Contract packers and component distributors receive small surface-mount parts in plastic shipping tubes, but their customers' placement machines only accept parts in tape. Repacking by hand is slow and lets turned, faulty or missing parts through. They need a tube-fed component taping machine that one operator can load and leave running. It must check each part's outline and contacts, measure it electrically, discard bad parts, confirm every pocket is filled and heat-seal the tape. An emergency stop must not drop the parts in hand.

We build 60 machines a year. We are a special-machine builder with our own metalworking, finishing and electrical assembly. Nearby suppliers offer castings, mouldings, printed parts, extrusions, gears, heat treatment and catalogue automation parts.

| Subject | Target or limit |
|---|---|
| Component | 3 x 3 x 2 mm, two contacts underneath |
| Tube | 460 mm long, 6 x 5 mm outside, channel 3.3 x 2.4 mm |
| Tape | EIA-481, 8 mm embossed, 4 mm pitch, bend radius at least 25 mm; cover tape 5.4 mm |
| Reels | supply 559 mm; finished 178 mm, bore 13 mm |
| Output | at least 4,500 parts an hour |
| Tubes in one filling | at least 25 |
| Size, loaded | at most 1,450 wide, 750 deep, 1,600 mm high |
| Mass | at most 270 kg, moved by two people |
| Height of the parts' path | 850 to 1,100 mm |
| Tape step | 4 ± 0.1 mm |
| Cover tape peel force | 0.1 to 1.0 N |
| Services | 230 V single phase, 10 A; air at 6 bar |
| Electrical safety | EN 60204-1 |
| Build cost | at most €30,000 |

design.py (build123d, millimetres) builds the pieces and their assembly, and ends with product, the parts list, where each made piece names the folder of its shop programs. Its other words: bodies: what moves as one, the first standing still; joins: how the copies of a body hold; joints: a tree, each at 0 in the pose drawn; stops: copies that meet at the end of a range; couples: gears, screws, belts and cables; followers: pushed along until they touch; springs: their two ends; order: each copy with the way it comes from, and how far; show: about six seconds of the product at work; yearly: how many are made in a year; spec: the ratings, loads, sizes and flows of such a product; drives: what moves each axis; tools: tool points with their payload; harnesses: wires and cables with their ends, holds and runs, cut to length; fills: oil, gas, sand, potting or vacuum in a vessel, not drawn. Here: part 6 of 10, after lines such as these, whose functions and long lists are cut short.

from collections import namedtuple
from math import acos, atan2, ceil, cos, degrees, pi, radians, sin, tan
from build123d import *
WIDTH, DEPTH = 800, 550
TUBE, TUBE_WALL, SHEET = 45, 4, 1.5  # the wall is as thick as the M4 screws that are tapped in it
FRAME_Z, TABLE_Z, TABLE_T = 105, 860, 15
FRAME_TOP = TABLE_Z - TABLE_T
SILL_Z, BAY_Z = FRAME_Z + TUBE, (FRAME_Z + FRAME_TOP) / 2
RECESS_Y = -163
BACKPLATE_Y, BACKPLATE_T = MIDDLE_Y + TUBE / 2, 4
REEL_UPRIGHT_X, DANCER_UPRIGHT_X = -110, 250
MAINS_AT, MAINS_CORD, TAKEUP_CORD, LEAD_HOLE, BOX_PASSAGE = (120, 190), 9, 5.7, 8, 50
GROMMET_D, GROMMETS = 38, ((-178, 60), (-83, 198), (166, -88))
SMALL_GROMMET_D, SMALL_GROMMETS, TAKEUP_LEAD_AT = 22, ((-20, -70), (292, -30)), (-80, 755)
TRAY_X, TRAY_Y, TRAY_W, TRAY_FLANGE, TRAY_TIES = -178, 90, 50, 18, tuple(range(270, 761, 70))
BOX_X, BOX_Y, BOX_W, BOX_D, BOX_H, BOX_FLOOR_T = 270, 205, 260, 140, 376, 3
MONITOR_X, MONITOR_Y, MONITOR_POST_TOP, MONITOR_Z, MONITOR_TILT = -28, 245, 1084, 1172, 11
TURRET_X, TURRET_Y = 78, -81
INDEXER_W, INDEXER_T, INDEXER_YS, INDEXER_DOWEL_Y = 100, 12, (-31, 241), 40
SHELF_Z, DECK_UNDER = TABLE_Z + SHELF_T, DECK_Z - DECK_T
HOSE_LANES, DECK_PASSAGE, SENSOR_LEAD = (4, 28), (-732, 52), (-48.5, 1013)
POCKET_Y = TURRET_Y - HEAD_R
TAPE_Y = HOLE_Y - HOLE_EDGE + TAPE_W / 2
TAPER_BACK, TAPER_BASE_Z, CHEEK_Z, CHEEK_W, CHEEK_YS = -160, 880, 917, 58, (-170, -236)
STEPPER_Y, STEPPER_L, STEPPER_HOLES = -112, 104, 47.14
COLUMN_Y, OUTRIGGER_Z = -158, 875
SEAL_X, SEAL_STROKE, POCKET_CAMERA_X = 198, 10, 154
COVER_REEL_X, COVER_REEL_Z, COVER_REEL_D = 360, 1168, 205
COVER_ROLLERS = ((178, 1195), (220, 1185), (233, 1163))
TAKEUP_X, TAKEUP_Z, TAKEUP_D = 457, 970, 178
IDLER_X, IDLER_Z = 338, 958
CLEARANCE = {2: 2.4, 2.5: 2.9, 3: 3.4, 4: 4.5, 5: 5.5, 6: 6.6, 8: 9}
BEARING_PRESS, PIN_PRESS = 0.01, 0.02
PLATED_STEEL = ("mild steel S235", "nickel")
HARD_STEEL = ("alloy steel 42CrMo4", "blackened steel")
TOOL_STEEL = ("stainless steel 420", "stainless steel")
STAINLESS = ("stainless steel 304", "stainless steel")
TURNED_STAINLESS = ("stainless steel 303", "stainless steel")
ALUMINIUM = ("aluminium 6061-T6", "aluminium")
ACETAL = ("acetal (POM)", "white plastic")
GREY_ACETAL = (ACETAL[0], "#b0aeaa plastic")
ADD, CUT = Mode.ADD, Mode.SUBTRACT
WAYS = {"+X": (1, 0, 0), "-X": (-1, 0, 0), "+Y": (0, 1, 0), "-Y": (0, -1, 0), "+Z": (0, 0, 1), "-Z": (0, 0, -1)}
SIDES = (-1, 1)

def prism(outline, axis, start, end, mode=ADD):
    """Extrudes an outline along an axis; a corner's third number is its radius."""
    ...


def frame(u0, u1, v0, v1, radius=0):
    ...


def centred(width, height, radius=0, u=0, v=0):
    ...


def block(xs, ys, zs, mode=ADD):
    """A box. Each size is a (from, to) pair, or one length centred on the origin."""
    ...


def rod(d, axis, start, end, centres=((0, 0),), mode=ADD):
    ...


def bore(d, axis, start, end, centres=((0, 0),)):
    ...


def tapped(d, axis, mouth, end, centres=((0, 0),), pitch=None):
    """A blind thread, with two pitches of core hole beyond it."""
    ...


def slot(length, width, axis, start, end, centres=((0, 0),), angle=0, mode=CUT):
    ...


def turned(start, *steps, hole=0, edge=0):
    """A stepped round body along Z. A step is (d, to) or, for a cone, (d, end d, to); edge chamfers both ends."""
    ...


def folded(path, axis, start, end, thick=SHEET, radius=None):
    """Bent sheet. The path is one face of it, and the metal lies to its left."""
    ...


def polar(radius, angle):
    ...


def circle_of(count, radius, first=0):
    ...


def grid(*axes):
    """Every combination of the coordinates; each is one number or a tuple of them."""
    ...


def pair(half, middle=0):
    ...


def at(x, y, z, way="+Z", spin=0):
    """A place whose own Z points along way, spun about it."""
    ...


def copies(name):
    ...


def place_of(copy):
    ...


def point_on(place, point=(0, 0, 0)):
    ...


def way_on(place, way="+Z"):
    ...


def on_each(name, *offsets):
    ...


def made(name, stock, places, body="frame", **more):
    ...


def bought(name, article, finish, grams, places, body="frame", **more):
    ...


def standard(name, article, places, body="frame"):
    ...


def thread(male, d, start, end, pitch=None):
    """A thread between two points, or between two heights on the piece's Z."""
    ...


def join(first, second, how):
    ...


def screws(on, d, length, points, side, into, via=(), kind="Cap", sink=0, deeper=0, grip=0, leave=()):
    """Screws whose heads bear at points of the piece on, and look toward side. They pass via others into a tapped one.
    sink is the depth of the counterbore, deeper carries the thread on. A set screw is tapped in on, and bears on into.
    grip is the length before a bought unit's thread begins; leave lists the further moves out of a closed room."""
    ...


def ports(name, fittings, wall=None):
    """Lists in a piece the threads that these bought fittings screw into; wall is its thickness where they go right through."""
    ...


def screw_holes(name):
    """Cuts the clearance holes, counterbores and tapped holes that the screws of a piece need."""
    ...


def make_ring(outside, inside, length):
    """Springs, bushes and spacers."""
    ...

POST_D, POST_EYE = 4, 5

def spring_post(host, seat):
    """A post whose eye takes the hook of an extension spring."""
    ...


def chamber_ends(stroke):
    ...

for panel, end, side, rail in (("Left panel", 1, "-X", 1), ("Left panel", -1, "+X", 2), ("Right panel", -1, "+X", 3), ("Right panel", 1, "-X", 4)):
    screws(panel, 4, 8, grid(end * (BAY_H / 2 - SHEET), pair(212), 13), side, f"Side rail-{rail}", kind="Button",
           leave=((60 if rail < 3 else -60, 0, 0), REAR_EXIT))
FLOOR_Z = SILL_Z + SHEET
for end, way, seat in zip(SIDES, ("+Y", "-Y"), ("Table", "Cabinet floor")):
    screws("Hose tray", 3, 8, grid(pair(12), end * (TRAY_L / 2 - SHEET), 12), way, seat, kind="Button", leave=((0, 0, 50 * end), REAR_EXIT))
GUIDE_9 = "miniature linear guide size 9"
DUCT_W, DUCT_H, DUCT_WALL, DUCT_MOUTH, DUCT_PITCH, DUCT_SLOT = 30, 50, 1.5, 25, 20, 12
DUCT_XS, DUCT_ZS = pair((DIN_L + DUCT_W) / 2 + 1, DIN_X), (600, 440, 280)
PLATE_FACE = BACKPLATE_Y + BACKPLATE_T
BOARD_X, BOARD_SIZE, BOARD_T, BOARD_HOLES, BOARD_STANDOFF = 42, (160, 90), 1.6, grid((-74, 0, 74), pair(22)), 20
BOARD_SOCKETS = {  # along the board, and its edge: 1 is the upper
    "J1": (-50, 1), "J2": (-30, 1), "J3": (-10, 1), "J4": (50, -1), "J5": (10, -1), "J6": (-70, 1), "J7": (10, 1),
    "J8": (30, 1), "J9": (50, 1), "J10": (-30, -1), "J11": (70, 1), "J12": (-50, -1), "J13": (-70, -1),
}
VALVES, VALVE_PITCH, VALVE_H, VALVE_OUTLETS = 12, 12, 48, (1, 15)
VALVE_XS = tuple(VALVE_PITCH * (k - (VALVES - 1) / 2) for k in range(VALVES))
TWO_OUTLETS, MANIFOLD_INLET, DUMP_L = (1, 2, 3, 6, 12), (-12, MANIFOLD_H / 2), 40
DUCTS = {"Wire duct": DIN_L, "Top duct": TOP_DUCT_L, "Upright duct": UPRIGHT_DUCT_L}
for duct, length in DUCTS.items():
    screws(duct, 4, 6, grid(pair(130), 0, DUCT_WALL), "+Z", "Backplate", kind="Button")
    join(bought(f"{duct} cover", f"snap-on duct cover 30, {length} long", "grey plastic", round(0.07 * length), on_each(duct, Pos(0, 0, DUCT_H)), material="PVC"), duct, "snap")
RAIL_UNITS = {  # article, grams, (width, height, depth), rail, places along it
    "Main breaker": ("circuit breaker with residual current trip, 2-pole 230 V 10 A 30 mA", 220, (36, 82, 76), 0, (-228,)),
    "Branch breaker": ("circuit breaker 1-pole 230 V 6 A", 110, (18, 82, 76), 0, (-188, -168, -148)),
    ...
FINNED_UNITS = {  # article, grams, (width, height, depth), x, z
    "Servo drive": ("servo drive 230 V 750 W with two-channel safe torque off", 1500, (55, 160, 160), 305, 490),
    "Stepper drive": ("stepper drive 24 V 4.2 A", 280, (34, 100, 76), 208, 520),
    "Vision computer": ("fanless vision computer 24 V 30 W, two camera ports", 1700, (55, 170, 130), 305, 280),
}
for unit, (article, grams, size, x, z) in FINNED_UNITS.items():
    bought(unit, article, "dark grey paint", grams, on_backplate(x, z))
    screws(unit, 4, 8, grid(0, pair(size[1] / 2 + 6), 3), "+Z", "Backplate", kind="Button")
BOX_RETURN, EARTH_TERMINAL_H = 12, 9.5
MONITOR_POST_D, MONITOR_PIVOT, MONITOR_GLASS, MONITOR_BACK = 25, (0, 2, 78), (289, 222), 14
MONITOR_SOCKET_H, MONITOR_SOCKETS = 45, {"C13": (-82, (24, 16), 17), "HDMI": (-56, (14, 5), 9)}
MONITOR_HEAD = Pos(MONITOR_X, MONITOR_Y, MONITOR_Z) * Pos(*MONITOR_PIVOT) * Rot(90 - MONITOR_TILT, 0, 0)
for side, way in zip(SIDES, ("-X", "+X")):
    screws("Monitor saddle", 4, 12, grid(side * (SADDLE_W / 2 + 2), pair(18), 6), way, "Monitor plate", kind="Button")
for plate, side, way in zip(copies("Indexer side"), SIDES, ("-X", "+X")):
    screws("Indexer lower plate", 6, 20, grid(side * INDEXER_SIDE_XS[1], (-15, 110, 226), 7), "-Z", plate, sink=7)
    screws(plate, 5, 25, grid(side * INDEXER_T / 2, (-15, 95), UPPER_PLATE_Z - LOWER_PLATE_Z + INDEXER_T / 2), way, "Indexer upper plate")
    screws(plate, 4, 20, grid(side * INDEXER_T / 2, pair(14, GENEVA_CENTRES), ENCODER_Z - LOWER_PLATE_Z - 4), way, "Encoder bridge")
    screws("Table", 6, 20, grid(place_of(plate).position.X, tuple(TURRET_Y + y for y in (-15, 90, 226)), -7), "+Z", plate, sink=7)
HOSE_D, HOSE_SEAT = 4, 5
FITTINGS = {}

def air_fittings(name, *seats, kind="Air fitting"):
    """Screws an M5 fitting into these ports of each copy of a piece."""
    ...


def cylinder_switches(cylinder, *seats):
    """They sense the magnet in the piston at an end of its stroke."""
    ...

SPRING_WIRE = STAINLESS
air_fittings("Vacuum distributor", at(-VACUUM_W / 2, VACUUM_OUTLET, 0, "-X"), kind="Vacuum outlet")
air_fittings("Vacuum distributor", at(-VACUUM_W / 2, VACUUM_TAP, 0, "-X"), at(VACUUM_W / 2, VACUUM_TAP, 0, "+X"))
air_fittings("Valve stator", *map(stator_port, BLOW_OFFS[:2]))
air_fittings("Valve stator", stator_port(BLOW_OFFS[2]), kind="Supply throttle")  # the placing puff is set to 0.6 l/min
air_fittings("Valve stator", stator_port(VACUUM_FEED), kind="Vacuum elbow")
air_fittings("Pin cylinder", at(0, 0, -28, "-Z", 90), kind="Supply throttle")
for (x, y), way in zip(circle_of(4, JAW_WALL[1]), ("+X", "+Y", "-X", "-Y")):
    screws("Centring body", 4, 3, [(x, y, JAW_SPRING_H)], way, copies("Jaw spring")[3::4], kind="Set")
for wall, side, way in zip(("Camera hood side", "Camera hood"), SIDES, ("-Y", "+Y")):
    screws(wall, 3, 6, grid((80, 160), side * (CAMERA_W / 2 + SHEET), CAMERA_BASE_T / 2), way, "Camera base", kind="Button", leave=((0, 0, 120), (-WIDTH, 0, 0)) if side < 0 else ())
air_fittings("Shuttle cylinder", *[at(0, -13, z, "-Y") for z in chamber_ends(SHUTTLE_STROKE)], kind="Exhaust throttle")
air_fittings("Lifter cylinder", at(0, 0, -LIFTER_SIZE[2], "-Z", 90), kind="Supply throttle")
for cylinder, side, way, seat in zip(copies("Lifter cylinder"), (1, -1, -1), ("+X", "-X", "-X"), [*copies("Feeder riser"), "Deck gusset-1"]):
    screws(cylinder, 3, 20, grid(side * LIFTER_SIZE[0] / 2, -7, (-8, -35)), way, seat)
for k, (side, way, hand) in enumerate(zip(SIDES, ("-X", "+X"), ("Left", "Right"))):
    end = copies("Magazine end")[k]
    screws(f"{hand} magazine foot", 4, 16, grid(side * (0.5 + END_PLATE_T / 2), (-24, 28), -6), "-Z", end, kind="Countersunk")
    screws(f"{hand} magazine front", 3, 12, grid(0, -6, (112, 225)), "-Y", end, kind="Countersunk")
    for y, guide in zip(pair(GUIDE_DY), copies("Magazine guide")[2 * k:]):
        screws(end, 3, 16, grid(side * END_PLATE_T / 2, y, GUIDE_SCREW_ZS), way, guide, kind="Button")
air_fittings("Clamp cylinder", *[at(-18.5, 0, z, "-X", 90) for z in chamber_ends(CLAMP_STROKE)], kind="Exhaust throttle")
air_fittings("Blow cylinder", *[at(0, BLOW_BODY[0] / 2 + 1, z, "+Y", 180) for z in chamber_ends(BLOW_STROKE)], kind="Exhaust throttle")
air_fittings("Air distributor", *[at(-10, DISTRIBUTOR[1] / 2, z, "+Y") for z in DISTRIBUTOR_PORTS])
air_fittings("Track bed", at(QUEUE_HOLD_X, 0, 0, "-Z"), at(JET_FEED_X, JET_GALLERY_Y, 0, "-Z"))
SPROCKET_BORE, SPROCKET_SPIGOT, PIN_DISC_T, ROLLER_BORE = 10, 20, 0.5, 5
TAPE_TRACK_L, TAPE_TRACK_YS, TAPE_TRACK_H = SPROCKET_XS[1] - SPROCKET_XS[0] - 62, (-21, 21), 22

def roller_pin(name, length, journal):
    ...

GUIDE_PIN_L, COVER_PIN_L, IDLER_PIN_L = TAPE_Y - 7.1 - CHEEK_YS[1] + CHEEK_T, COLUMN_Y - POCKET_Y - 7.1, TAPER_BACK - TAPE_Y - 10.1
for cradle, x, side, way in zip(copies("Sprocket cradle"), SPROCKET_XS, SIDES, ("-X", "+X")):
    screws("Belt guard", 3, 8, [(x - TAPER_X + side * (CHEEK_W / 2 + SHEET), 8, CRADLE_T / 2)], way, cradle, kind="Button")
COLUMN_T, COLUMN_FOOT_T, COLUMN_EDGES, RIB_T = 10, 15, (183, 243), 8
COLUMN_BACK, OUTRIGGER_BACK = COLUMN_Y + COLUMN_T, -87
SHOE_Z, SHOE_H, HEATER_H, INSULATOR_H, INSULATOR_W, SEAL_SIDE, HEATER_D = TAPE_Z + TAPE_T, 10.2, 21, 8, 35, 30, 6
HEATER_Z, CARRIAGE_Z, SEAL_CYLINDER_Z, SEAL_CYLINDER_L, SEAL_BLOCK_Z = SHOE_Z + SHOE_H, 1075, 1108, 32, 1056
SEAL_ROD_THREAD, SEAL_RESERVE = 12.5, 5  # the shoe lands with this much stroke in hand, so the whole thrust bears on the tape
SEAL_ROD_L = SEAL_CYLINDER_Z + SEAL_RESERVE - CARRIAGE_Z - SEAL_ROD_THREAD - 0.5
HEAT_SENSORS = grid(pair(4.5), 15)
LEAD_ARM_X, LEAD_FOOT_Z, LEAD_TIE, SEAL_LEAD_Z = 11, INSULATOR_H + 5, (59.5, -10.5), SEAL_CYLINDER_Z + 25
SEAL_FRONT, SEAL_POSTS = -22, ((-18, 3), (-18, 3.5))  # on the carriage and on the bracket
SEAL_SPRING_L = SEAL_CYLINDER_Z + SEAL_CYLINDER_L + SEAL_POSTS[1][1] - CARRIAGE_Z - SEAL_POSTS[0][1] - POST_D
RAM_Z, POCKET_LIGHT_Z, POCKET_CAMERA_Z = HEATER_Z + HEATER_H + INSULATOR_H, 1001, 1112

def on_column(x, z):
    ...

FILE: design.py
def make_seal_spring():
    """Without air it lifts the hot head, which weighs 5.4 N, off the tape against the cylinder's seals: it pulls with 21 N below and 13 N at the top."""
    return make_ring(8, 6, SEAL_SPRING_L)


def make_lead_arm():
    """It is screwed to the earthed ram and reaches through the column's window. The iron's leads are tied to its notches."""
    back, (front, rear), foot, (y, z) = SEAL_SIDE / 2, (22.5, 30.5), LEAD_FOOT_Z - 4, LEAD_TIE
    with BuildPart() as p:
        folded([(-8, back), (LEAD_ARM_X + SHEET, back), (LEAD_ARM_X + SHEET, rear)], "Z", foot, foot + 8)
        prism([(front, foot), (front, z - 6, 2), (y + 6, z - 6, 2), (y + 6, z + 6, 2), (rear, z + 6, 2), (rear, foot)], "X", LEAD_ARM_X, LEAD_ARM_X + SHEET)
        bore(4, "X", LEAD_ARM_X, LEAD_ARM_X + SHEET, grid(y, pair(6, z)))
        screw_holes("Lead arm")
    return p.part


def make_cover_tape_pin():
    """Its groove guides the 5.4 mm cover tape down to the carrier, just ahead of the shoe."""
    with BuildPart() as p:
        turned(TAPE_TRACK_YS[0] - 5, (3, TAPE_TRACK_YS[0]), (5, -2.75), (3, 2.75), (5, 5), edge=0.3)
    return p.part


def make_pocket_camera_mount():
    back = COLUMN_Y - POCKET_Y
    with BuildPart() as p:
        block((-24, 12), (back - 14, back), (0, 98))
        prism([(-24, back), (-24, 16), (-14, -14, 10), (12, -14, 10), (12, back)], "Z", 0, 5)
        bore(14.5, "Z", 0, 5)
        screw_holes("Pocket camera mount")
    return p.part


def make_pocket_camera():
    with BuildPart() as p:
        turned(-20, (14, 0), (30, 9), edge=1)
        screw_holes("Pocket camera")
    return p.part


def make_pocket_light_bracket():
    front = TAPE_TRACK_YS[0]
    with BuildPart() as p:
        prism([(front, -30), (front, -4), (10, -4), (10, 0), (front - 5, 0), (front - 5, -30)], "X", -14, 25)
        prism([(14, front, 4.2), (25, front), (25, 10), (14, 10)], "Z", -4, 0, CUT)
        bore(12, "Z", -4, 0)
        bore(3 - PIN_PRESS, "Y", front - 5, front, [(21, -9)])
        screw_holes("Pocket light bracket")
    return p.part


def make_cover_pin():
    return roller_pin("Cover pin", COVER_PIN_L, 14)


def make_cover_roller():
    with BuildPart() as p:
        turned(-7, (13, -2.8), (10, 2.8), (13, 7), hole=ROLLER_BORE, edge=0.3)
    return p.part


BRAKE_AT, BRAKE_L, BRAKE_SHAFT_D, KNOB_FLUTES = 10, 15, 8, 12
COVER_REEL_AT, COVER_REEL_W = COLUMN_Y - POCKET_Y - 2.7, 5.4


def make_brake_spacer():
    return make_ring(16, CLEARANCE[5], BRAKE_AT)


def make_cover_brake():
    with BuildPart() as p:
        turned(0, (58, BRAKE_L), edge=1)
        bore(8.06, "Z", 9, BRAKE_L)
        screw_holes("Cover brake")
    return p.part


def make_cover_hub():
    with BuildPart() as p:
        turned(-3.5, (96, 0), (38, COVER_REEL_W - 0.4), (20, 18), hole=BRAKE_SHAFT_D, edge=0.4)
        with BuildSketch(Plane.XY.offset(-3.5)) as windows:
            Circle(41)
            Circle(29, mode=CUT)
            with PolarLocations(35, 3, 30):
                Rectangle(20, 8, mode=CUT)
            fillet(windows.vertices(), 3)
        extrude(amount=3.5, mode=CUT)
        screw_holes("Cover hub")
    return p.part


def make_cover_knob():
    with BuildPart() as p:
        turned(0, (58, 20), edge=1)
        tapped(20, "Z", 0, 15, pitch=1)
        bore(20.5, "Z", 0, 7)
        bore(5, "Z", 5, 20, circle_of(KNOB_FLUTES, 30))
    return p.part


SEAL_CYLINDER, POCKET_LIGHT, BRAKE = "compact air cylinder 12 x 15", "LED ring light 30 mm, 24 V 1 W", "permanent magnet hysteresis brake 0.06 N m"
COVER_AXIS, COVER_GUIDES = on_column(COVER_REEL_X, COVER_REEL_Z), [f"cover roller {k + 1}" for k in range(len(COVER_ROLLERS))]
COLUMN_BOLTS = grid((18, 42), (22, 45))
made("Outrigger", PLATED_STEEL, Pos(COLUMN_EDGES[1] - RIB_T, TAPER_BACK, OUTRIGGER_Z))
made("Column foot", PLATED_STEEL, Pos(COLUMN_EDGES[1] - RIB_T, COLUMN_BACK, OUTRIGGER_Z))
made("Column rib", PLATED_STEEL, on_each("Column foot", Pos(0, 0, COLUMN_FOOT_T)))
made("Column plate", ALUMINIUM, Pos(COLUMN_EDGES[1], COLUMN_Y, OUTRIGGER_Z))
bought("Column washer", "heavy washer DIN 7349 M5", "zinc steel", 3, on_each("Column foot", *[Pos(x, y, COLUMN_FOOT_T) for x, y in COLUMN_BOLTS]))
bought("Seal rail", f"{GUIDE_9}, 70 long", "steel", 27, on_column(SEAL_X, SEAL_BLOCK_Z + 10))
bought("Seal block", f"{GUIDE_9}, 70 long", "steel", 16, on_column(SEAL_X, SEAL_BLOCK_Z), "seal head")
made("Seal carriage", ALUMINIUM, Pos(SEAL_X, POCKET_Y, CARRIAGE_Z), "seal head", threads=[thread(False, 5, 0, 6)])
made("Seal ram", TURNED_STAINLESS, Pos(SEAL_X, POCKET_Y, RAM_Z), "seal head")
made("Seal insulator", ("PEEK", "#e4e0d6 plastic"), Pos(SEAL_X, POCKET_Y, HEATER_Z + HEATER_H), "seal head")
made("Lead arm", STAINLESS, on_each("Seal insulator"), "seal head")
made("Heater block", ("copper", "copper"), Pos(SEAL_X, POCKET_Y, HEATER_Z), "seal head")
made("Seal shoe", TOOL_STEEL, Pos(SEAL_X, POCKET_Y, SHOE_Z), "seal head")
made("Heat shield", STAINLESS, on_each("Heater block"), "seal head")
bought("Cartridge heater", "cartridge heater 6 x 32, 230 V 80 W, with earth lead", "stainless steel", 5, on_each("Heater block", at(0, -SEAL_SIDE / 2, 6, "+Y")), "seal head")
for (x, z), (sensor, article) in zip(HEAT_SENSORS, (("Thermocouple", "thermocouple type K, M4 screw"), ("Thermal cut-out", "thermal fuse 260 C, 230 V 2 A, M4 screw"))):
    ports("Heater block", bought(sensor, article, "stainless steel", 2, on_each("Heater block", at(x, SEAL_SIDE / 2, z, "+Y")), "seal head", threads=[thread(True, 4, 0, -6)]))
made("Seal bracket", ALUMINIUM, Pos(SEAL_X, POCKET_Y, SEAL_CYLINDER_Z + SEAL_CYLINDER_L))
bought("Seal cylinder", SEAL_CYLINDER, "aluminium", 45, at(SEAL_X, POCKET_Y, SEAL_CYLINDER_Z, "-Z"))
bought("Seal rod", SEAL_CYLINDER, "steel", 12, on_each("Seal cylinder", Pos(0, 0, -SEAL_RESERVE)), "seal head", threads=[thread(True, 5, SEAL_ROD_L, SEAL_ROD_L + SEAL_ROD_THREAD)])
standard("Seal rod nut", "ISO4032 M5", on_each("Seal carriage", Pos(0, 0, 6)), "seal head")
made("Pocket camera mount", ALUMINIUM, Pos(POCKET_CAMERA_X, POCKET_Y, POCKET_CAMERA_Z))
bought("Pocket camera", "miniature camera 30 mm, 5 V 1 W, with M12 lens", "white paint", 25, on_each("Pocket camera mount", Pos(0, 0, 5)))
made("Pocket light bracket", ALUMINIUM, Pos(POCKET_CAMERA_X, POCKET_Y, POCKET_LIGHT_Z))
bought("Pocket light", POCKET_LIGHT, "#8e8e90 paint", 14, on_each("Pocket light bracket"), material=ALUMINIUM[0])
bought("Pocket light diodes", POCKET_LIGHT, "white plastic", 2, on_each("Pocket light"))
made("Cover tape pin", TURNED_STAINLESS, on_each("Pocket light bracket", at(21, 0, -9, "+Y")))
made("Cover pin", TURNED_STAINLESS, [on_column(x, z) for x, z in COVER_ROLLERS])
made("Cover roller", ACETAL, on_each("Cover pin", Pos(0, 0, COVER_PIN_L + 7.1)), COVER_GUIDES)
made("Brake spacer", ALUMINIUM, COVER_AXIS)
bought("Cover brake", BRAKE, "#a0a0a2 paint", 190, COVER_AXIS * Pos(0, 0, BRAKE_AT))
bought("Cover brake shaft", BRAKE, "steel", 12, COVER_AXIS * Pos(0, 0, BRAKE_AT + 9), "cover reel")
made("Cover hub", ALUMINIUM, COVER_AXIS * Pos(0, 0, COVER_REEL_AT), "cover reel", threads=[thread(True, 20, 11, 18, 1)])
bought("Cover reel", "heat-seal cover tape 5.4 mm, 480 m", "#8c7c44 clear plastic", 230, on_each("Cover hub"), "cover reel", material="PET", prop=True)
made("Cover knob", ALUMINIUM, on_each("Cover hub", Pos(0, 0, COVER_REEL_W)), "cover reel", threads=[thread(False, 20, 7, 15, 1)])
made("Seal spring", SPRING_WIRE, on_each("Seal carriage", Pos(SEAL_SIDE / 2 + POST_EYE, *SEAL_POSTS[0]) * Pos(0, 0, POST_D / 2)))
for host, post in zip(("Seal carriage", "Seal bracket"), SEAL_POSTS):
    spring_post(host, at(SEAL_SIDE / 2, *post, "+X", 90))
air_fittings("Seal cylinder", *[at(12.5, 0, z, "+X", spin) for z, spin in zip(chamber_ends(SEAL_STROKE + SEAL_RESERVE), (0, 180))], kind="Exhaust throttle")
cylinder_switches("Seal cylinder-1", at(0, -12.5, -20, "-Y"))
screws("Lead arm", 3, 6, grid(pair(4), SEAL_SIDE / 2 + SHEET, LEAD_FOOT_Z), "+Y", "Seal ram", kind="Button")
join("Cover tape pin", "Pocket light bracket", "press")
screws("Cover hub", 3, 5, [(0, 9, 8)], "+Y", "Cover brake shaft", kind="Set", sink=1)


def column_screws(d, length, points, into, via=(), grip=0):
    """Screws from behind the column plate, at (x, z) of the machine."""
    screws("Column plate", d, length, [(x - COLUMN_EDGES[1], COLUMN_T, z - OUTRIGGER_Z) for x, z in points], "+Y", into, via, "Countersunk", grip=grip)


screws("Outrigger", 5, 20, grid((66, 149), (8, 60), -5.5), "+Z", "Table", sink=5.5, deeper=3)
screws("Column foot", 3, 20, grid(RIB_T / 2, (10, 28), 5), "-Z", "Column rib", sink=5)
screws("Column washer", 5, 25, [(0, 0, 2)], "+Z", "Outrigger", ["Column foot"], deeper=5)
screws("Column plate", 4, 16, grid((12, 32), 4.5, COLUMN_FOOT_T / 2), "-Y", "Column foot", sink=4.5)
screws("Column plate", 4, 14, grid(-RIB_T / 2 - 0.5, 4.5, (125, 195)), "-Y", "Column rib", sink=4.5)
screws("Seal rail", 3, 8, grid(0, (-30, 10, 30), 3), "+Z", "Column plate", sink=3.5, deeper=4)
screws("Seal carriage", 3, 6, grid(pair(7.5), COLUMN_Y - POCKET_Y - 13, pair(5, SEAL_BLOCK_Z - CARRIAGE_Z)), "-Y", "Seal block", kind="Button", sink=3, grip=3)
screws("Seal carriage", 3, 10, grid(pair(10), pair(10), 3), "+Z", "Seal ram", sink=3)
screws("Heater block", 3, 16, grid(pair(9), 0, 12), "+Z", "Seal shoe", sink=HEATER_H - 12)
screws("Heater block", 3, 30, grid(pair(10), pair(10), 4), "-Z", "Seal ram", ["Seal insulator"], sink=4)
screws("Heater block", 3, 5, [(0, 4, 14)], "+Z", "Cartridge heater", kind="Set", sink=HEATER_H - 14)
for side, way in zip(SIDES, ("-X", "+X")):
    screws("Heat shield", 3, 8, [(side * (INSULATOR_W / 2 + 1), 0, HEATER_H + INSULATOR_H / 2)], way, "Seal insulator", kind="Button")
screws("Seal bracket", 3, 10, [(-8.5, -8.5, 4), (8.5, 8.5, 4)], "+Z", "Seal cylinder", sink=3, grip=4)
screws("Seal bracket", 4, 12, grid(pair(8), COLUMN_Y - POCKET_Y - 6, 17), "-Y", "Column plate", kind="Button", deeper=4)
screws("Pocket camera mount", 3, 8, grid(0, pair(10.5), 0), "-Z", "Pocket camera", kind="Button", grip=5)
screws("Pocket light bracket", 3, 12, grid(pair(10), 0, -4), "-Z", "Pocket light", kind="Countersunk", grip=4)
screws("Pocket light bracket", 3, 12, grid(pair(9), TAPE_TRACK_YS[0] - 5, -23), "-Y", "Tape track", kind="Countersunk")
column_screws(4, 16, grid(POCKET_CAMERA_X - 4, (1145, 1190)), "Pocket camera mount")
column_screws(5, 25, [(COVER_REEL_X, COVER_REEL_Z)], "Cover brake", ["Brake spacer"], COLUMN_T + BRAKE_AT)
for point, pin in zip(COVER_ROLLERS, copies("Cover pin")):
    column_screws(4, 16, [point], pin)


# ---------------------------------------------------------------- Take-up

TAKEUP = at(TAKEUP_X, TAPER_BACK + COLUMN_T, TAKEUP_Z, "-Y")
TAKEUP_W, LIMITER_AT, LIMITER_L, TAKEUP_BOLTS = 13, COLUMN_T + 2, 19, grid(pair(18), -12)
TAKEUP_REEL_AT = TAPER_BACK + COLUMN_T - TAPE_Y - TAKEUP_W / 2  # the reel is wider than the tape and centred on it


def make_takeup_bracket():
    foot = OUTRIGGER_Z - TAKEUP_Z
    with BuildPart() as p:
        prism([(-25, foot), (25, foot), (25, 28, 7), (-25, 28, 7)], "Z", 0, COLUMN_T)
        block(50, (foot, foot + 8), (-21, 0))
        prism(frame(-17, 17, -72, -25, 5), "Z", 0, COLUMN_T, CUT)
        bore(18, "Z", 0, COLUMN_T)
        slot(7, CLEARANCE[4], "Y", foot, foot + 8, TAKEUP_BOLTS, 90)
        screw_holes("Takeup bracket")
    return p.part


def make_takeup_motor():
    with BuildPart() as p:
        prism(centred(42, 42, 3), "Z", -28, 0)
        turned(-78, (40, 42, -77), (42, -44), (43, -28))
        rod(17.96, "Z", 0, 3)
        rod(7, "Z", -44, -28, circle_of(4, 23.5, 45))
        rod(7, "Z", -76, -58, circle_of(2, 23.5, 135))
        rod(3, "Z", -58, -44, circle_of(2, 23.5, 135))
        bore(26, "Z", -78, -76.5)
        bore(6.06, "Z", -15, 3)
        screw_holes("Takeup motor")
    return p.part


def make_torque_limiter():
    with BuildPart() as p:
        turned(0, (28, LIMITER_L), hole=6, edge=0.5)
        bore(8, "Z", LIMITER_L - 8, LIMITER_L)
        screw_holes("Torque limiter")
    return p.part


def make_takeup_arbor():
    """For the 13 mm hole of an EIA-481 reel, which squeezes the retaining O-ring into its groove as it goes on."""
    collar = LIMITER_AT + LIMITER_L - TAKEUP_REEL_AT
    with BuildPart() as p:
        turned(collar - 7, (8, collar - 2), (6.2, collar), (28, 0), (12.8, TAKEUP_W), (10, TAKEUP_W + 2.7), (12.8, 44), edge=1)
        bore(2 - PIN_PRESS, "Z", collar, 0, [(0, 8.8)])
    return p.part


def make_reel_drive_pin():
    """It finds the narrowest key slot of EIA-481, 1.5 wide."""
    with BuildPart() as p:
        turned(-4, (1.7, 2, -3.6), (2, 0), (1.4, 4), (1.4, 0.5, 5.5))
    return p.part


def make_takeup_reel():
    flange = 2
    with BuildPart() as p:
        turned(0, (TAKEUP_D, flange), (60, TAKEUP_W - flange), (TAKEUP_D, TAKEUP_W), hole=13)
        for angle in range(45, 360, 90):
            prism([(*polar(33, angle), 6), (*polar(66, angle - 19), 4), (*polar(73, angle), 30), (*polar(66, angle + 19), 4)], "Z", 0, TAKEUP_W, CUT)
        with PolarLocations(7, 3, 90):
            Box(6.6, 2.1, 2 * TAKEUP_W, mode=CUT)
    return p.part


def make_idler_arm():
    reach = TAKEUP_X - 25 - IDLER_X
    with BuildPart() as p:
        prism([(-9, 9, 8), (-9, -8, 8), (14, -9), (reach, -46), (reach, 9)], "Z", 0, COLUMN_T)
        prism([(24, -3, 2), (reach - 16, -28, 4), (reach - 16, -3, 4)], "Z", 0, COLUMN_T, CUT)
        screw_holes("Idler arm")
    return p.part


def make_idler_pin():
    return roller_pin("Idler pin", IDLER_PIN_L, 20)


def make_idler_roller():
    """The tape passes under it with its pockets outward."""
    with BuildPart() as p:
        turned(-10, (52, -8), (50, 8), (52, 10), hole=ROLLER_BORE, edge=0.3)
    return p.part


TAKEUP_MOTOR = "synchronous gear motor 42 mm, 230 V 6 W, 30 rpm"
made("Takeup bracket", ALUMINIUM, TAKEUP)
bought("Takeup motor", TAKEUP_MOTOR, "#2c2c2c paint", 420, TAKEUP)
bought("Takeup motor shaft", TAKEUP_MOTOR, "steel", 10, TAKEUP * Pos(0, 0, -15), "takeup")
bought("Torque limiter", "friction torque limiter 0.1 N m", "aluminium", 30, TAKEUP * Pos(0, 0, LIMITER_AT), "takeup", threads=[thread(False, 8, LIMITER_L, LIMITER_L - 8)])
made("Takeup arbor", (HARD_STEEL[0], "nickel"), TAKEUP * Pos(0, 0, TAKEUP_REEL_AT), "takeup", threads=[thread(True, 8, *pair(2.5, LIMITER_AT + LIMITER_L - TAKEUP_REEL_AT - 4.5))])
made("Reel drive pin", TOOL_STEEL, on_each("Takeup arbor", Pos(0, 8.8, 0)), "takeup")
bought("Takeup reel", "EIA-481 reel 178 mm for 8 mm tape", "#0c50a8 plastic", 85, on_each("Takeup arbor"), "takeup", material="PS", prop=True)
standard("Reel retainer", "ORING 10x2", on_each("Takeup arbor", Pos(0, 0, TAKEUP_W + 1)), "takeup")
made("Idler arm", ALUMINIUM, at(IDLER_X, TAPER_BACK + COLUMN_T, IDLER_Z, "-Y"))
made("Idler pin", TURNED_STAINLESS, on_each("Idler arm", Pos(0, 0, COLUMN_T)))
made("Idler roller", GREY_ACETAL, on_each("Idler pin", Pos(0, 0, IDLER_PIN_L + 10.1)), "idler roller")
join("Reel drive pin", "Takeup arbor", "press")
screws("Takeup bracket", 4, 16, [(x, OUTRIGGER_Z - TAKEUP_Z + 8, z) for x, z in TAKEUP_BOLTS], "+Y", "Outrigger", deeper=5)
screws("Takeup bracket", 3, 16, grid(pair(17), pair(17), COLUMN_T - 3.5), "+Z", "Takeup motor", sink=3.5, grip=COLUMN_T - 3.5)
screws("Takeup bracket", 4, 16, grid(-17, (-34, -48), COLUMN_T / 2), "+X", "Idler arm")
screws("Torque limiter", 4, 8, [(0, 11, 5)], "+Y", "Takeup motor shaft", kind="Set", sink=3)
screws("Idler arm", 4, 16, [(0, 0, 0)], "-Z", "Idler pin", kind="Countersunk")
screws("Idler pin", 3, 6, [(0, 0, IDLER_PIN_L + 20.2)], "+Z", "Idler pin", ["Idler roller"], "Button")
screws("Cover pin", 3, 6, [(0, 0, COVER_PIN_L + 14.2)], "+Z", "Cover pin", ["Cover roller"], "Button")


# ---------------------------------------------------------------- Wiring and hoses

HARNESSES, MOUNTS = [], {}
PLUG_L = {"ferrule": 5, "solder": 1, "ring M4": 11, "spade 2.8": 12, "JST PH 3": 2.4, "pluggable 5.08 4": 10, "D-sub 9": 34, "USB-A": 24, "USB-C": 20, "HDMI": 30, "C13": 44}
MAINS_LANE, SUPPLY_LANE, PANEL_LANE, LEAD_LANE, FIELD_LANE, TERMINAL_H = 14, 21, 27, 33, 39, 25
MOUNT_W, SMALL_MOUNT_W, MOUNT_H = 19, 12.5, 4.5
CORE_COLOURS = 2 * ("brown", "blue", "black", "white", "grey", "pink", "violet", "orange")
SENSOR_CABLE, SWITCH_CABLE, DATA_CABLE = ("0.14 cable", 2.9), ("0.14 cable", 2.4), ("0.14 screened cable", 4)


def make_tie_mount(side):
    with BuildPart() as p:
        prism(centred(side, side, 2), "Z", 0, 1.5)
        block(5, 8, (1.5, MOUNT_H))
        block(3, 8, (1.5, 3), CUT)
    return p.part


def outlet(on, by, point, way, row="+X", spin=0, **more):
    """Where a wire or hose leaves a copy, in that copy's coordinates, spun about its Z."""
    place = place_of(on) * Rot(0, 0, spin)
    return {"on": on, "by": by, "at": point_on(place, point), "out": way_on(place, way), "row": way_on(place, "+Y" if row[1] == way[1] else row), **more}


def terminals(unit, side, x=0, pitch=3.5, height=TERMINAL_H):
    """A row of terminals in the upper (1) or lower (-1) face of a unit on the backplate."""
    size = (RAIL_UNITS | FINNED_UNITS)[unit.rpartition("-")[0]][2]
    return outlet(unit, "ferrule", (x, -side * size[1] / 2, height), "-Y" if side > 0 else "+Y", pitch=pitch)


def rear_terminals(device, depth, x=0, y=0, pitch=4):
    return outlet(device, "ferrule", (x, y, -depth), "-Z", "+Y", pitch=pitch)


def front_socket(unit, by, tier, offset=0):
    _, height, depth = FINNED_UNITS[unit][2]
    return outlet(f"{unit}-1", by, (-6, offset - 0.3 * height * tier, depth + 8), "+Z", "+Y", keyed="labelled")


def monitor_socket(by):
    """Its plug is angled, and the cable hangs straight down."""
    return outlet("Monitor-1", by, (MONITOR_SOCKETS[by][0], MONITOR_SOCKET_H, MONITOR_BACK), "-Z", exit=way_on(MONITOR_HEAD, "-Y"))


def board_sockets(*refs):
    place = place_of("Interface board-1")
    return {ref: {"board": "Interface board-1", "ref": ref, "at": point_on(place, (x, side * (BOARD_SIZE[1] / 2 + 3), 5)), "out": way_on(place, "+Y" if side > 0 else "-Y"),
                  "keyed": "labelled", "fitted_in_place": True} for ref, (x, side) in BOARD_SOCKETS.items() if ref in refs}


def mouth(fitting, length=HOSE_D + 10):
    return outlet(fitting, "fitting", (0, 0, length), "+Z")


def port(copy, k=0):
    return mouth(FITTINGS[copy][k])


def valve(number, k=0):
    return outlet("Valve manifold-1", "fitting", (VALVE_XS[number - 1], VALVE_OUTLETS[k], VALVE_H), "+Z")


def fork(x, y, z, way):
    """A loose point with a heading, where runs may branch."""
    return {"at": [x, y, z], "along": list(WAYS[way])}


def stripped(x, y, z, way):
    """Where a jacket ends and its cores go on singly."""
    return {"by": "strip", **fork(x, y, z, way)}


def switch_lead(k):
    return outlet(f"Cylinder switch-{k}", "lead", (0, -5, 3), "+Z")

def in_hole(centre, dx=0, dy=0, z=TABLE_Z - TABLE_T / 2):
    return fork(centre[0] + dx, centre[1] + dy, z, "+Z")


def tie(host, x, y, z, face, way, bundle):
    """A cable tie on a mount that is stuck to a face of the host; bundle is the diameter of what it holds."""
    place = Location(Plane((x, y, z), WAYS[way], WAYS[face]))
    name, side, grams = ("Tie mount", MOUNT_W, 0.8) if z < TABLE_Z else ("Small tie mount", SMALL_MOUNT_W, 0.4)
    mount, = bought(name, f"self-adhesive cable tie mount {side} x {side}", "#c8c8c0 plastic", grams, place, material="PA6")
    join([mount], host, "glue")
    MOUNTS[mount], = copies(host)
    return {"tie": mount, **fork(*point_on(place, (0, 0, MOUNT_H + bundle / 2)), way)}


def beside(ties, dx=0, dz=0):
    """The place of one of two cables that share their ties."""
    return [hold | {"at": list(Vector(hold["at"]) + Vector(dx, 0, dz))} for hold in ties]


def table_ties(xs, ys, way, bundle):
    return [tie("Table", *point, "-Z", way, bundle) for point in grid(xs, ys, FRAME_TOP)]


def plate_ties(xs, zs, way, bundle):
    return [tie("Backplate", *point, "+Y", way, bundle) for point in grid(xs, PLATE_FACE, zs)]


def panel_ties(ys, zs, way, bundle):
    return [tie("Right panel", *point, "-X", way, bundle) for point in grid(PANEL_FACE, ys, zs)]


def shelf_ties(xs, lane, bundle):
    return [tie("Feeder shelf", *point, "+Z", "-X", bundle) for point in grid(xs, HOSE_LANES[lane], SHELF_Z)]


def column_ties(x, zs, way, bundle):
    return [tie("Column plate", *point, "+Y", way, bundle) for point in grid(x, COLUMN_BACK, zs)]


def tray_ties(zs, bundle):
    return [{"tie": "Hose tray-1", **fork(TRAY_X, TRAY_Y - bundle / 2, z, "+Z")} for z in zs]


def post_ties(angle, zs, bundle):
    x, y = polar((MONITOR_POST_D + bundle) / 2, angle)
    return [{"tie": "Monitor post-1", **fork(round(MONITOR_X + x, 1), round(MONITOR_Y + y, 1), z, "+Z")} for z in zs]


class Harness(dict):
    """Its runs are written the way their holds point. Each free length is that of a fair curve through the given points."""

    def __init__(self, name, after="Door switch-1", **ends):
        super().__init__(name=name, after=after, ends=ends, holds={}, runs=[], wires=[], cables=[])
        HARNESSES.append(self)

    def station(self, stop, leaving):
        """The name of an end or hold, where the free length meets it, and the heading there."""
        if isinstance(stop, str):
            end = self["ends"][stop]
            if "along" in end:
                return stop, Vector(end["at"]), Vector(end["along"])
            return stop, Vector(end["at"]) + Vector(end["out"]) * PLUG_L.get(end.get("by"), 0), Vector(end.get("exit", end["out"])) * (1 if leaving else -1)
        name = next((key for key, hold in self["holds"].items() if hold == stop), f"h{len(self['holds']) + 1}")
        self["holds"][name] = stop
        return name, Vector(stop["at"]), Vector(stop["along"])

    def run(self, start, *stops, **more):
        """From an end or hold by way of points and holds; gives back its last stop."""
        points = []
        for stop in stops:
            if isinstance(stop, tuple):
                points.append(stop)
                continue
            (first, a, out), (last, b, into) = self.station(start, True), self.station(stop, False)
            fullness = 1 if points else 1 / cos(radians(out.get_angle(into)) / 4) ** 2
            curve = Edge.make_spline([a, *map(Vector, points), b], [out * fullness, into * fullness], scale=False)
            count = round(curve.length**0.5 / 1.5)
            leads = [[round(v, 1) for v in curve @ (k / count)] for k in range(1, count)]
            self["runs"].append({"via": [first, ceil(curve.length - 0.1), *leads, last], **more})
            start, points = stop, []
        return start

    def gather(self, hold, *ends):
        for end in ends:
            self.run(end, hold)
        return hold

    def spread(self, hold, *ends, **more):
        for end in ends:
            self.run(hold, end, **more)
        return hold

    def duct(self, start, duct, way, lane, *taps, to=None, reach=0.7 * DUCT_PITCH, joining=False):
        """Along a duct at a height above its floor. It turns in from start, each tap bends through its slot, and it goes on as far as to."""
        middle, heading = place_of(duct).position + Vector(0, lane, 0), Vector(WAYS[way])

        def abreast(point, ahead):
            return fork(*(round(v, 1) for v in middle + heading * ((point - middle).dot(heading) + ahead)), way)

        _, point, out = self.station(start, True)
        hold = start if out == heading else self.run(start, abreast(point, reach if isinstance(start, str) else DUCT_W), dressed=True)
        for tap in taps:
            point = self.station(tap, False)[1]
            joins = joining or (point - Vector(hold["at"])).dot(heading) < reach - 1
            branch = abreast(point, reach if joins else -reach)
            if (Vector(branch["at"]) - Vector(hold["at"])).dot(heading) > 7:
                hold = self.run(hold, branch, dressed=True)
            self.run(*((tap, hold) if joins else (hold, tap)), dressed=True)
        return hold if to is None else self.run(hold, abreast(Vector(to, 0, to), 0), dressed=True)

    def wires(self, size, amps, *rows):
        """Each row is "net colour pin pin ...", and is looped from pin to pin."""
        for net, colour, *pins in map(str.split, rows):
            self["wires"] += [[net, a, b, f"{size} {colour}", amps] for a, b in zip(pins, pins[1:])]

    def cable(self, kind, d, amps, first, second, nets=""):
        """A cable with a core for each net, or a ready-made one."""
        cores = [[net, str(k), str(k), "green-yellow" if net == "PE" else CORE_COLOURS[k - 1], 0 if net == "PE" else amps] for k, net in enumerate(nets.split(), 1)]
        self["cables"].append({"kind": f"{len(cores)}x{kind}" if cores else kind, "d": d, "from": first, "to": second, **({"cores": cores} if cores else {"amps": amps})})

    def hose(self, first, second, d=HOSE_D):
        bores = {4: 2.5, 6: 4, 8: 5.5}
        self["cables"].append({"kind": f"grey PU hose {d}x{bores[d]}", "d": d, "from": first, "to": second})

    def finish(self):
        """Joins the two runs at each loose point where nothing branches, and names the duct along which a run mostly lies."""
        for name, hold in list(self["holds"].items()):
            meeting = sorted((run for run in self["runs"] if name in run["via"]), key=lambda run: run["via"][0] == name)
            if len(hold) == 2 and len(meeting) == 2:
                (first, before, *early, _), (_, after, *late) = (run["via"] for run in meeting)
                meeting[0]["via"] = [first, before + after, *early, self["holds"].pop(name)["at"], *late]
                self["runs"].remove(meeting[1])
        for run in self["runs"]:
            points, inside = run["via"][2:-1], {}
            for kind, length in DUCTS.items():
                for duct in copies(kind):
                    middle, along = point_on(place_of(duct), (0, 0, DUCT_H / 2)), way_on(place_of(duct), "+X")
                    sizes = [max(abs(a) * length, side) for a, side in zip(along, (DUCT_W, DUCT_H, DUCT_W))]
                    inside[duct] = sum(all(abs(v - m) < size / 2 for v, m, size in zip(point, middle, sizes)) for point in points)
            if sum(inside.values()) > 0.8 * len(points) and run["via"][1] > DUCT_W:
                run["in"] = max(max(map(copies, DUCTS), key=lambda ducts: sum(map(inside.get, ducts))), key=inside.get)


def valve_hoses(name, x, **users):
    """A hose from each valve port to its user; they leave the manifold as one bundle."""
    harness = Harness(name, "Hose tray-1", **{f"{user}_valve": source for user, (source, _) in users.items()}, **{user: end for user, (_, end) in users.items()})
    for user in users:
        harness.hose(f"{user}_valve", user)
    return harness, harness.gather(fork(x, 10, 207, "+Y"), *(f"{user}_valve" for user in users))


TOP_DUCT, (MIDDLE_DUCT, LOWER_DUCT), (LEFT_DUCT, RIGHT_DUCT) = "Top duct-1", copies("Wire duct"), copies("Upright duct")
FEEDER_HOLE, CAMERA_HOLE, STATION_HOLE, NEST_HOLE, MOTOR_HOLE, BOX_HOLE = *GROMMETS, *SMALL_GROMMETS, (BOX_X, BOX_Y)
STRIP, PLC, RELAY, SUPPLY_UNIT = "Terminal strip-1", "Logic controller-1", "Safety relay-1", "Power supply-1"
PANEL_FACE, INDEXER_FACE, DUCT_TOP = WIDTH / 2 - SHEET, TURRET_X + INDEXER_W / 2 + INDEXER_T, DUCT_ZS[0] + DUCT_W / 2
BOX_FRONT = BOX_Y - BOX_D / 2 + SHEET

# Mains: cord, isolator, terminal strip, main breaker, three branches. The earth passes the isolator on a terminal of its own
EARTH_WAYS = [outlet("Earth terminal-1", "ferrule", (0, y, EARTH_TERMINAL_H), "+Z") for y in pair(7)]
h = Harness("Mains cord", site={"by": "open", "at": [*MAINS_AT, FRAME_Z], "out": [0, 0, 1]}, isolator=rear_terminals("Isolator-1", 52, 10, pitch=10),
            jacket=stripped(290, 200, 930, "+Z"), terminal=EARTH_WAYS[0])
h.run("site", {"by": "Mains gland-1", **fork(*MAINS_AT, SILL_Z - 14, "+Z")}, fork(*MAINS_AT, 165, "+Z"), fork(170, 196, 210, "+X"), tie("Cabinet floor", 290, 210, FLOOR_Z, "+Z", "+X", 9),
      *panel_ties(212, (270, 415, 560, 705), "+Z", 9), in_hole(BOX_HOLE, 16), "jacket")
h.run("jacket", (300, 202, 1000), "isolator")
h.run("jacket", (308, 198, 958), "terminal")
h.cable("1.5 cable", MAINS_CORD, 6, "site", "jacket", "SITE_L SITE_N PE")
h.wires("1.5 mm2", 6, "SITE_L brown jacket.1 isolator.1", "SITE_N blue jacket.2 isolator.2")
h.wires("1.5 mm2", 0, "PE green-yellow jacket.3 terminal.1")

h = Harness("Box supply", feed=terminals(STRIP, 1, -44, 5), earth=terminals(STRIP, 1, -33), monitor_feed=terminals(STRIP, 1, -22, 5), controller_feed=terminals(STRIP, 1, -8, 5),
            isolator=rear_terminals("Isolator-1", 52, -10, pitch=10), stud=outlet("Earth stud-3", "ring M4", (0, 0, 1), "+X", "+Z"),
            controller=rear_terminals("Heat controller-1", 62, -15, pitch=7), monitor=monitor_socket("C13"), jacket=stripped(278, 218, 940, "+Z"), terminal=EARTH_WAYS[1])
trunk = h.gather(fork(-215, -85, 765, "+Z"), "feed", "earth", "monitor_feed", "controller_feed")
trunk = h.run(trunk, *table_ties(-228, (-15, 80), "+Y", 13.5), *table_ties(-165, 150, "+X", 13.5), cover="ties")
h.run(trunk, (-110, 172, 810), in_hole(CAMERA_HOLE, -4, 11), *post_ties(180, (960, 1020), 5.7), (-88, 262, 1085), (-118, 294, 1180), "monitor")
trunk = h.run(trunk, *table_ties((-20, 80, 170), 212, "+X", 12), (222, 215, 815), in_hole(BOX_HOLE, -4, 13, TABLE_Z), cover="ties")
h.run(trunk, "jacket", (290, 214, 1018), "isolator")
h.run("jacket", (302, 215, 972), "terminal")
h.run(trunk, (248, 216, 885), "stud")
h.run(trunk, *(tie("Control box", BOX_X - BOX_W / 2 + SHEET, 235, z, "+X", "+Z", 5.6) for z in (990, 1120)), "controller")
h.cable("1.5 cable", 7.4, 6, "jacket", "feed", "FEED_L FEED_N PE")
h.wires("1.5 mm2", 6, "FEED_L brown isolator.1 jacket.1", "FEED_N blue isolator.2 jacket.2")
h.cable("0.75 cable", 5.7, 0.2, "monitor_feed", "monitor", "L3 N PE")
h.cable("0.75 cable", 5.6, 0.1, "controller_feed", "controller", "L3 N")
h.wires("1.5 mm2", 0, "PE green-yellow terminal.1 jacket.3", "PE green-yellow earth.1 stud.1")

for name, x, stud, way, top in (("Backplate earth", -58, "Earth stud-1", "-Y", (-252, -100, 710)), ("Frame earth", 58, "Earth stud-2", "+Y", (-133, -100, 717))):
    h = Harness(name, strip=terminals(STRIP, 1, x), stud=outlet(stud, "ring M4", (0, 0, 1), way, "+Z"))
    h.run("strip", top, "stud", dressed=True)
    h.wires("2.5 mm2", 0, "PE green-yellow strip.1 stud.1")

BREAKERS = {f"branch{k}_{end}": terminals(f"Branch breaker-{k}", side) for k in (1, 2, 3) for end, side in (("in", -1), ("out", 1))}
h = Harness("Mains wiring", **{name: terminals(STRIP, -1, DUCT_PITCH * k - 50, 5) for k, name in enumerate(("feed", "monitor", "controller", "takeup", "heater"))}, **BREAKERS,
            main_in=terminals("Main breaker-1", 1, pitch=18), main_out=terminals("Main breaker-1", -1, pitch=18), supply=terminals(SUPPLY_UNIT, 1, pitch=6),
            contactor_in=terminals("Contactor-1", 1, pitch=9), contactor_out=terminals("Contactor-1", -1, pitch=9),
            relay1=terminals("Solid state relay-1", 1, pitch=9), relay2=terminals("Solid state relay-2", 1, 4, 9),
            drive=terminals("Servo drive-1", 1, -5, 7.5, 60), pump=outlet("Vacuum pump-1", "lead", (-20, -30, 33), "-Y"))
trunk = h.duct("relay2", TOP_DUCT, "-X", MAINS_LANE, "relay1", "supply", "contactor_in", "branch3_out", "heater", "branch2_out", "takeup", "branch1_out", "controller", "monitor", "main_in", "feed")
trunk = h.duct(trunk, LEFT_DUCT, "-Z", MAINS_LANE, to=DUCT_ZS[1] + 20)
trunk = h.duct(trunk, MIDDLE_DUCT, "+X", MAINS_LANE, "main_out", "branch1_in", "branch2_in", "branch3_in", "contactor_out", to=DUCT_XS[1] - DUCT_W)
h.duct(trunk, RIGHT_DUCT, "-Z", MAINS_LANE, "pump")
h.run(h.duct(trunk, RIGHT_DUCT, "+Z", MAINS_LANE, to=576), fork(DUCT_XS[1] + 14, PLATE_FACE + MAINS_LANE, 590, "+X"), *plate_ties(232, 600, "+X", 5), (285, -70, 600), "drive", dressed=True)
h.wires("1.5 mm2", 6, "FEED_L brown feed.1 main_in.1", "FEED_N blue feed.2 main_in.2", "L brown main_out.1 branch1_in.1 branch2_in.1 branch3_in.1", "N blue main_out.2 monitor.2")
h.wires("0.75 mm2", 4, "L1 brown branch1_out.1 contactor_in.1", "SERVO_L brown contactor_out.1 drive.1", "N blue takeup.2 drive.2")
h.wires("0.75 mm2", 1, "L2 brown pump.1 branch2_out.1 contactor_in.2", "LOAD_L brown contactor_out.2 relay1.1 relay2.1", "N blue heater.2 pump.2",
        "HEAT brown relay1.2 heater.1", "TAKEUP brown relay2.2 takeup.1", "L3 brown branch3_out.1 monitor.1 controller.1 supply.1", "N blue controller.2 supply.2")
h.wires("0.75 mm2", 0, "PE green-yellow takeup.3 drive.3", "PE green-yellow heater.3 pump.3", "PE green-yellow controller.3 supply.3")

# The heater's wires and the take-up motor's lead lie one above the other in the same ties
TAPER_TIES = [tie("Frame upright-1", REEL_UPRIGHT_X, BACKPLATE_Y, 775, "+Y", "+X", TAKEUP_CORD), *(tie("Recess wall", x, RECESS_Y + SHEET, 765, "+Y", "+X", TAKEUP_CORD) for x in (0, 115))]
IRON_TIE = {"tie": "Lead arm-1", **fork(*point_on(place_of("Lead arm-1"), (LEAD_ARM_X - 2.5, *LEAD_TIE)), "-Y")}
h = Harness("Heater wiring", feed=terminals(STRIP, 1, 30, 5), heater=outlet("Cartridge heater-1", "lead", (0, 0, 32), "+Z", pitch=1.7),
            cutout=outlet("Thermal cut-out-1", "lead", (0, 0, 5), "+Z", pitch=1.7))
iron = h.run("feed", (-147, -92, 740), *beside(TAPER_TIES, dz=-3), (150, -92, 768), (170, -95, 810), in_hole(STATION_HOLE, 8, -9), *column_ties(SEAL_X, 925, "+Z", 5), cover="sleeve")
h.spread(h.run(iron, (201, -120, 958), (205, -102, 992), IRON_TIE, cover="sleeve"), "heater", "cutout", cover="sleeve")
h.wires("0.75 mm2 PTFE flex", 0.4, "HEAT brown feed.1 cutout.1", "IRON black cutout.2 feed.4 heater.1", "N blue feed.2 heater.2", "PE green-yellow feed.3 heater.3")

h = Harness("Takeup lead", feed=terminals(STRIP, 1, 10, 5) | {"fitted_in_place": True}, motor=outlet("Takeup motor-1", "lead", (0, -21, -71), "-Y"))
h.run("feed", (-163, -92, 748), *beside(TAPER_TIES, dz=3), (195, -116, 753), tie("Dancer plate", 270, BACKPLATE_Y + 6, 745, "+Y", "+X", TAKEUP_CORD),
      {"by": "Takeup gland-1", **fork(WIDTH / 2 + 14, *TAKEUP_LEAD_AT, "+X")}, tie("Outrigger", TAKEUP_X, OUTRIGGER_BACK, (TABLE_Z + OUTRIGGER_Z) / 2, "+Y", "+Z", TAKEUP_CORD), "motor")
h.cable("0.75 cable", TAKEUP_CORD, 0.1, "feed", "motor", "TAKEUP N PE")

# Motors
for name, plug, tier, z, kind, d, amps, nets in (("Servo power", "pluggable 5.08 4", 1, -177, "0.75 screened cable", 6.9, 4, "U V W PE"),
                                                 ("Servo feedback", "D-sub 9", 0, -189, "0.25 screened cable", 5.2, 0.1, "FEEDBACK_5V FEEDBACK_0V FEEDBACK_A FEEDBACK_B")):
    h = Harness(name, drive=front_socket("Servo drive", plug, tier), motor=outlet("Servo case-1", "lead", (13, 48, z), "+X"))
    h.run("drive", "motor")
    h.cable(kind, d, amps, "drive", "motor", nets)

h = Harness("Stepper cable", drive=terminals("Stepper drive-1", 1, -4, 5, 55), motor=outlet("Stepper end-1", "lead", (31, -16, 5 - STEPPER_L), "-Y"))
h.run("drive", (218, -64, 622), (300, -96, 665), tie("Dancer plate", 320, BACKPLATE_Y + 6, 730, "+Y", "+Z", 6.9), in_hole(MOTOR_HOLE, 3, 1), "motor")
h.cable("0.75 screened cable", 6.9, 3, "drive", "motor", "PHASE_A1 PHASE_A2 PHASE_B1 PHASE_B2")

# 24 V, the safety circuit and the control box
PLC_TERMINALS = {name: DUCT_PITCH * k - 50 for k, name in enumerate(("analogue", "panel", "air", "fibre", "board", "wind"))}
h = Harness("Supply wiring", **board_sockets("J1", "J2"), supply=terminals(SUPPLY_UNIT, -1, 18), return_bar=terminals(SUPPLY_UNIT, -1), wind=terminals(PLC, 1, PLC_TERMINALS["wind"]),
            relay=terminals(RELAY, -1, height=14), contacts=terminals(RELAY, -1, height=23), coil=terminals("Contactor-1", -1, 18), takeup_switch=terminals("Solid state relay-2", -1, -3),
            stepper=terminals("Stepper drive-1", -1, -4, 5, 22), computer=terminals("Vision computer-1", 1, -5, 5),
            torque_off=terminals("Servo drive-1", -1, -15, height=30), dump=outlet("Dump valve-1", "lead", (-28, MANIFOLD_INLET[0] - 8, PANEL_LANE), "-Y"))
trunk = h.duct(h.duct("dump", LOWER_DUCT, "-X", PANEL_LANE, to=DUCT_XS[0] + DUCT_W), LEFT_DUCT, "+Z", SUPPLY_LANE, to=DUCT_ZS[1] - 20)
trunk = h.duct(trunk, MIDDLE_DUCT, "+X", SUPPLY_LANE, "wind", "coil", "relay", "contacts", "return_bar", "supply", "takeup_switch", "J2", "J1", joining=True)
drives = h.run(h.duct(trunk, RIGHT_DUCT, "-Z", SUPPLY_LANE), fork(164, -92, 390, "+X"), *plate_ties(240, 398, "+X", 5), dressed=True)
h.spread(drives, "computer", "torque_off", dressed=True)
h.run(trunk, fork(DUCT_XS[1] - 2, PLATE_FACE + SUPPLY_LANE, 458, "+Z"), fork(160, -92, 470, "+X"), fork(194, -92, 451, "+X"), "stepper", dressed=True)
h.wires("0.75 mm2", 2.5, "+24V red supply.1 J1.1", "GND blue supply.2 J1.2", "+24V red supply.3 computer.1", "GND blue supply.4 computer.2",
        "+24V red return_bar.1 contacts.1", "STEPPER_24V red contacts.2 stepper.1", "GND blue return_bar.2 stepper.2")
h.wires("0.5 mm2", 0.6, "SAFETY_24V red J2.1 relay.1 contacts.3", "VALVE_24V red J2.2 contacts.4 coil.1 dump.1", "GND blue return_bar.3 relay.2 coil.2 dump.2",
        "WIND white wind.1 takeup_switch.1", "GND blue return_bar.4 takeup_switch.2 torque_off.3")
h.wires("AWG24", 0.03, "STO_1 orange relay.3 torque_off.1", "STO_2 violet relay.4 torque_off.2")

h = Harness("Panel wiring", **board_sockets("J6"), analogue=terminals(PLC, 1, PLC_TERMINALS["analogue"]), inputs=terminals(PLC, 1, PLC_TERMINALS["panel"]),
            reset=terminals(RELAY, -1, height=32), stop_in=terminals(RELAY, -1, height=41), heat_switch=terminals("Solid state relay-1", -1), mirror=terminals("Contactor-1", -1, -18),
            start=rear_terminals("Push button-1", 34), halt=rear_terminals("Push button-2", 34), rearm=rear_terminals("Reset switch-1", 34), knob=rear_terminals("Speed knob-1", 34),
            buzzer=rear_terminals("Buzzer-1", 34), stop=rear_terminals("Stop switch-1", 42), panel=rear_terminals("Touch panel-1", 34, -30, 30),
            controller=rear_terminals("Heat controller-1", 62, 15, pitch=7))
trunk = h.duct("analogue", MIDDLE_DUCT, "+X", PANEL_LANE, "inputs", "mirror", "reset", "stop_in", "heat_switch", "J6", joining=True)
trunk = h.run(h.duct(trunk, RIGHT_DUCT, "+Z", PANEL_LANE, to=DUCT_TOP), (165, -76, 665), (164, -52, 700), tie("Indexer side-2", INDEXER_FACE, -10, 710, "+X", "+Y", 8), dressed=True)
trunk = h.run(trunk, tie("Indexer side-2", INDEXER_FACE, 120, 710, "+X", "+Y", 8), in_hole(BOX_HOLE, -8, -12), tie("Control box", 270, BOX_FRONT, 950, "+Y", "+Z", 8),
              fork(270, 195, 1025, "+Z"), cover="braid")
trunk = h.run(h.spread(trunk, "start", "halt", "rearm"), fork(272, 205, 1085, "+Z"))
h.spread(h.run(h.spread(trunk, "stop", "knob"), fork(272, 210, 1145, "+Z")), "panel", "buzzer", "controller")
h.cable("0.14 cable", 3.6, 0.1, "stop", "stop_in", "STOP_11 STOP_12 STOP_21 STOP_22")
h.cable(*SENSOR_CABLE, 0.01, "knob", "analogue", "SPEED_HIGH SPEED_LOW SPEED")
h.cable(*SENSOR_CABLE, 0.02, "controller", "heat_switch", "HEAT_ON HEAT_RETURN")
h.wires("AWG24", 0.3, "PANEL_24V red J6.1 start.1 halt.1 controller.3 buzzer.1 panel.1", "GND blue J6.2 panel.2", "BUZZER white J6.3 buzzer.2")
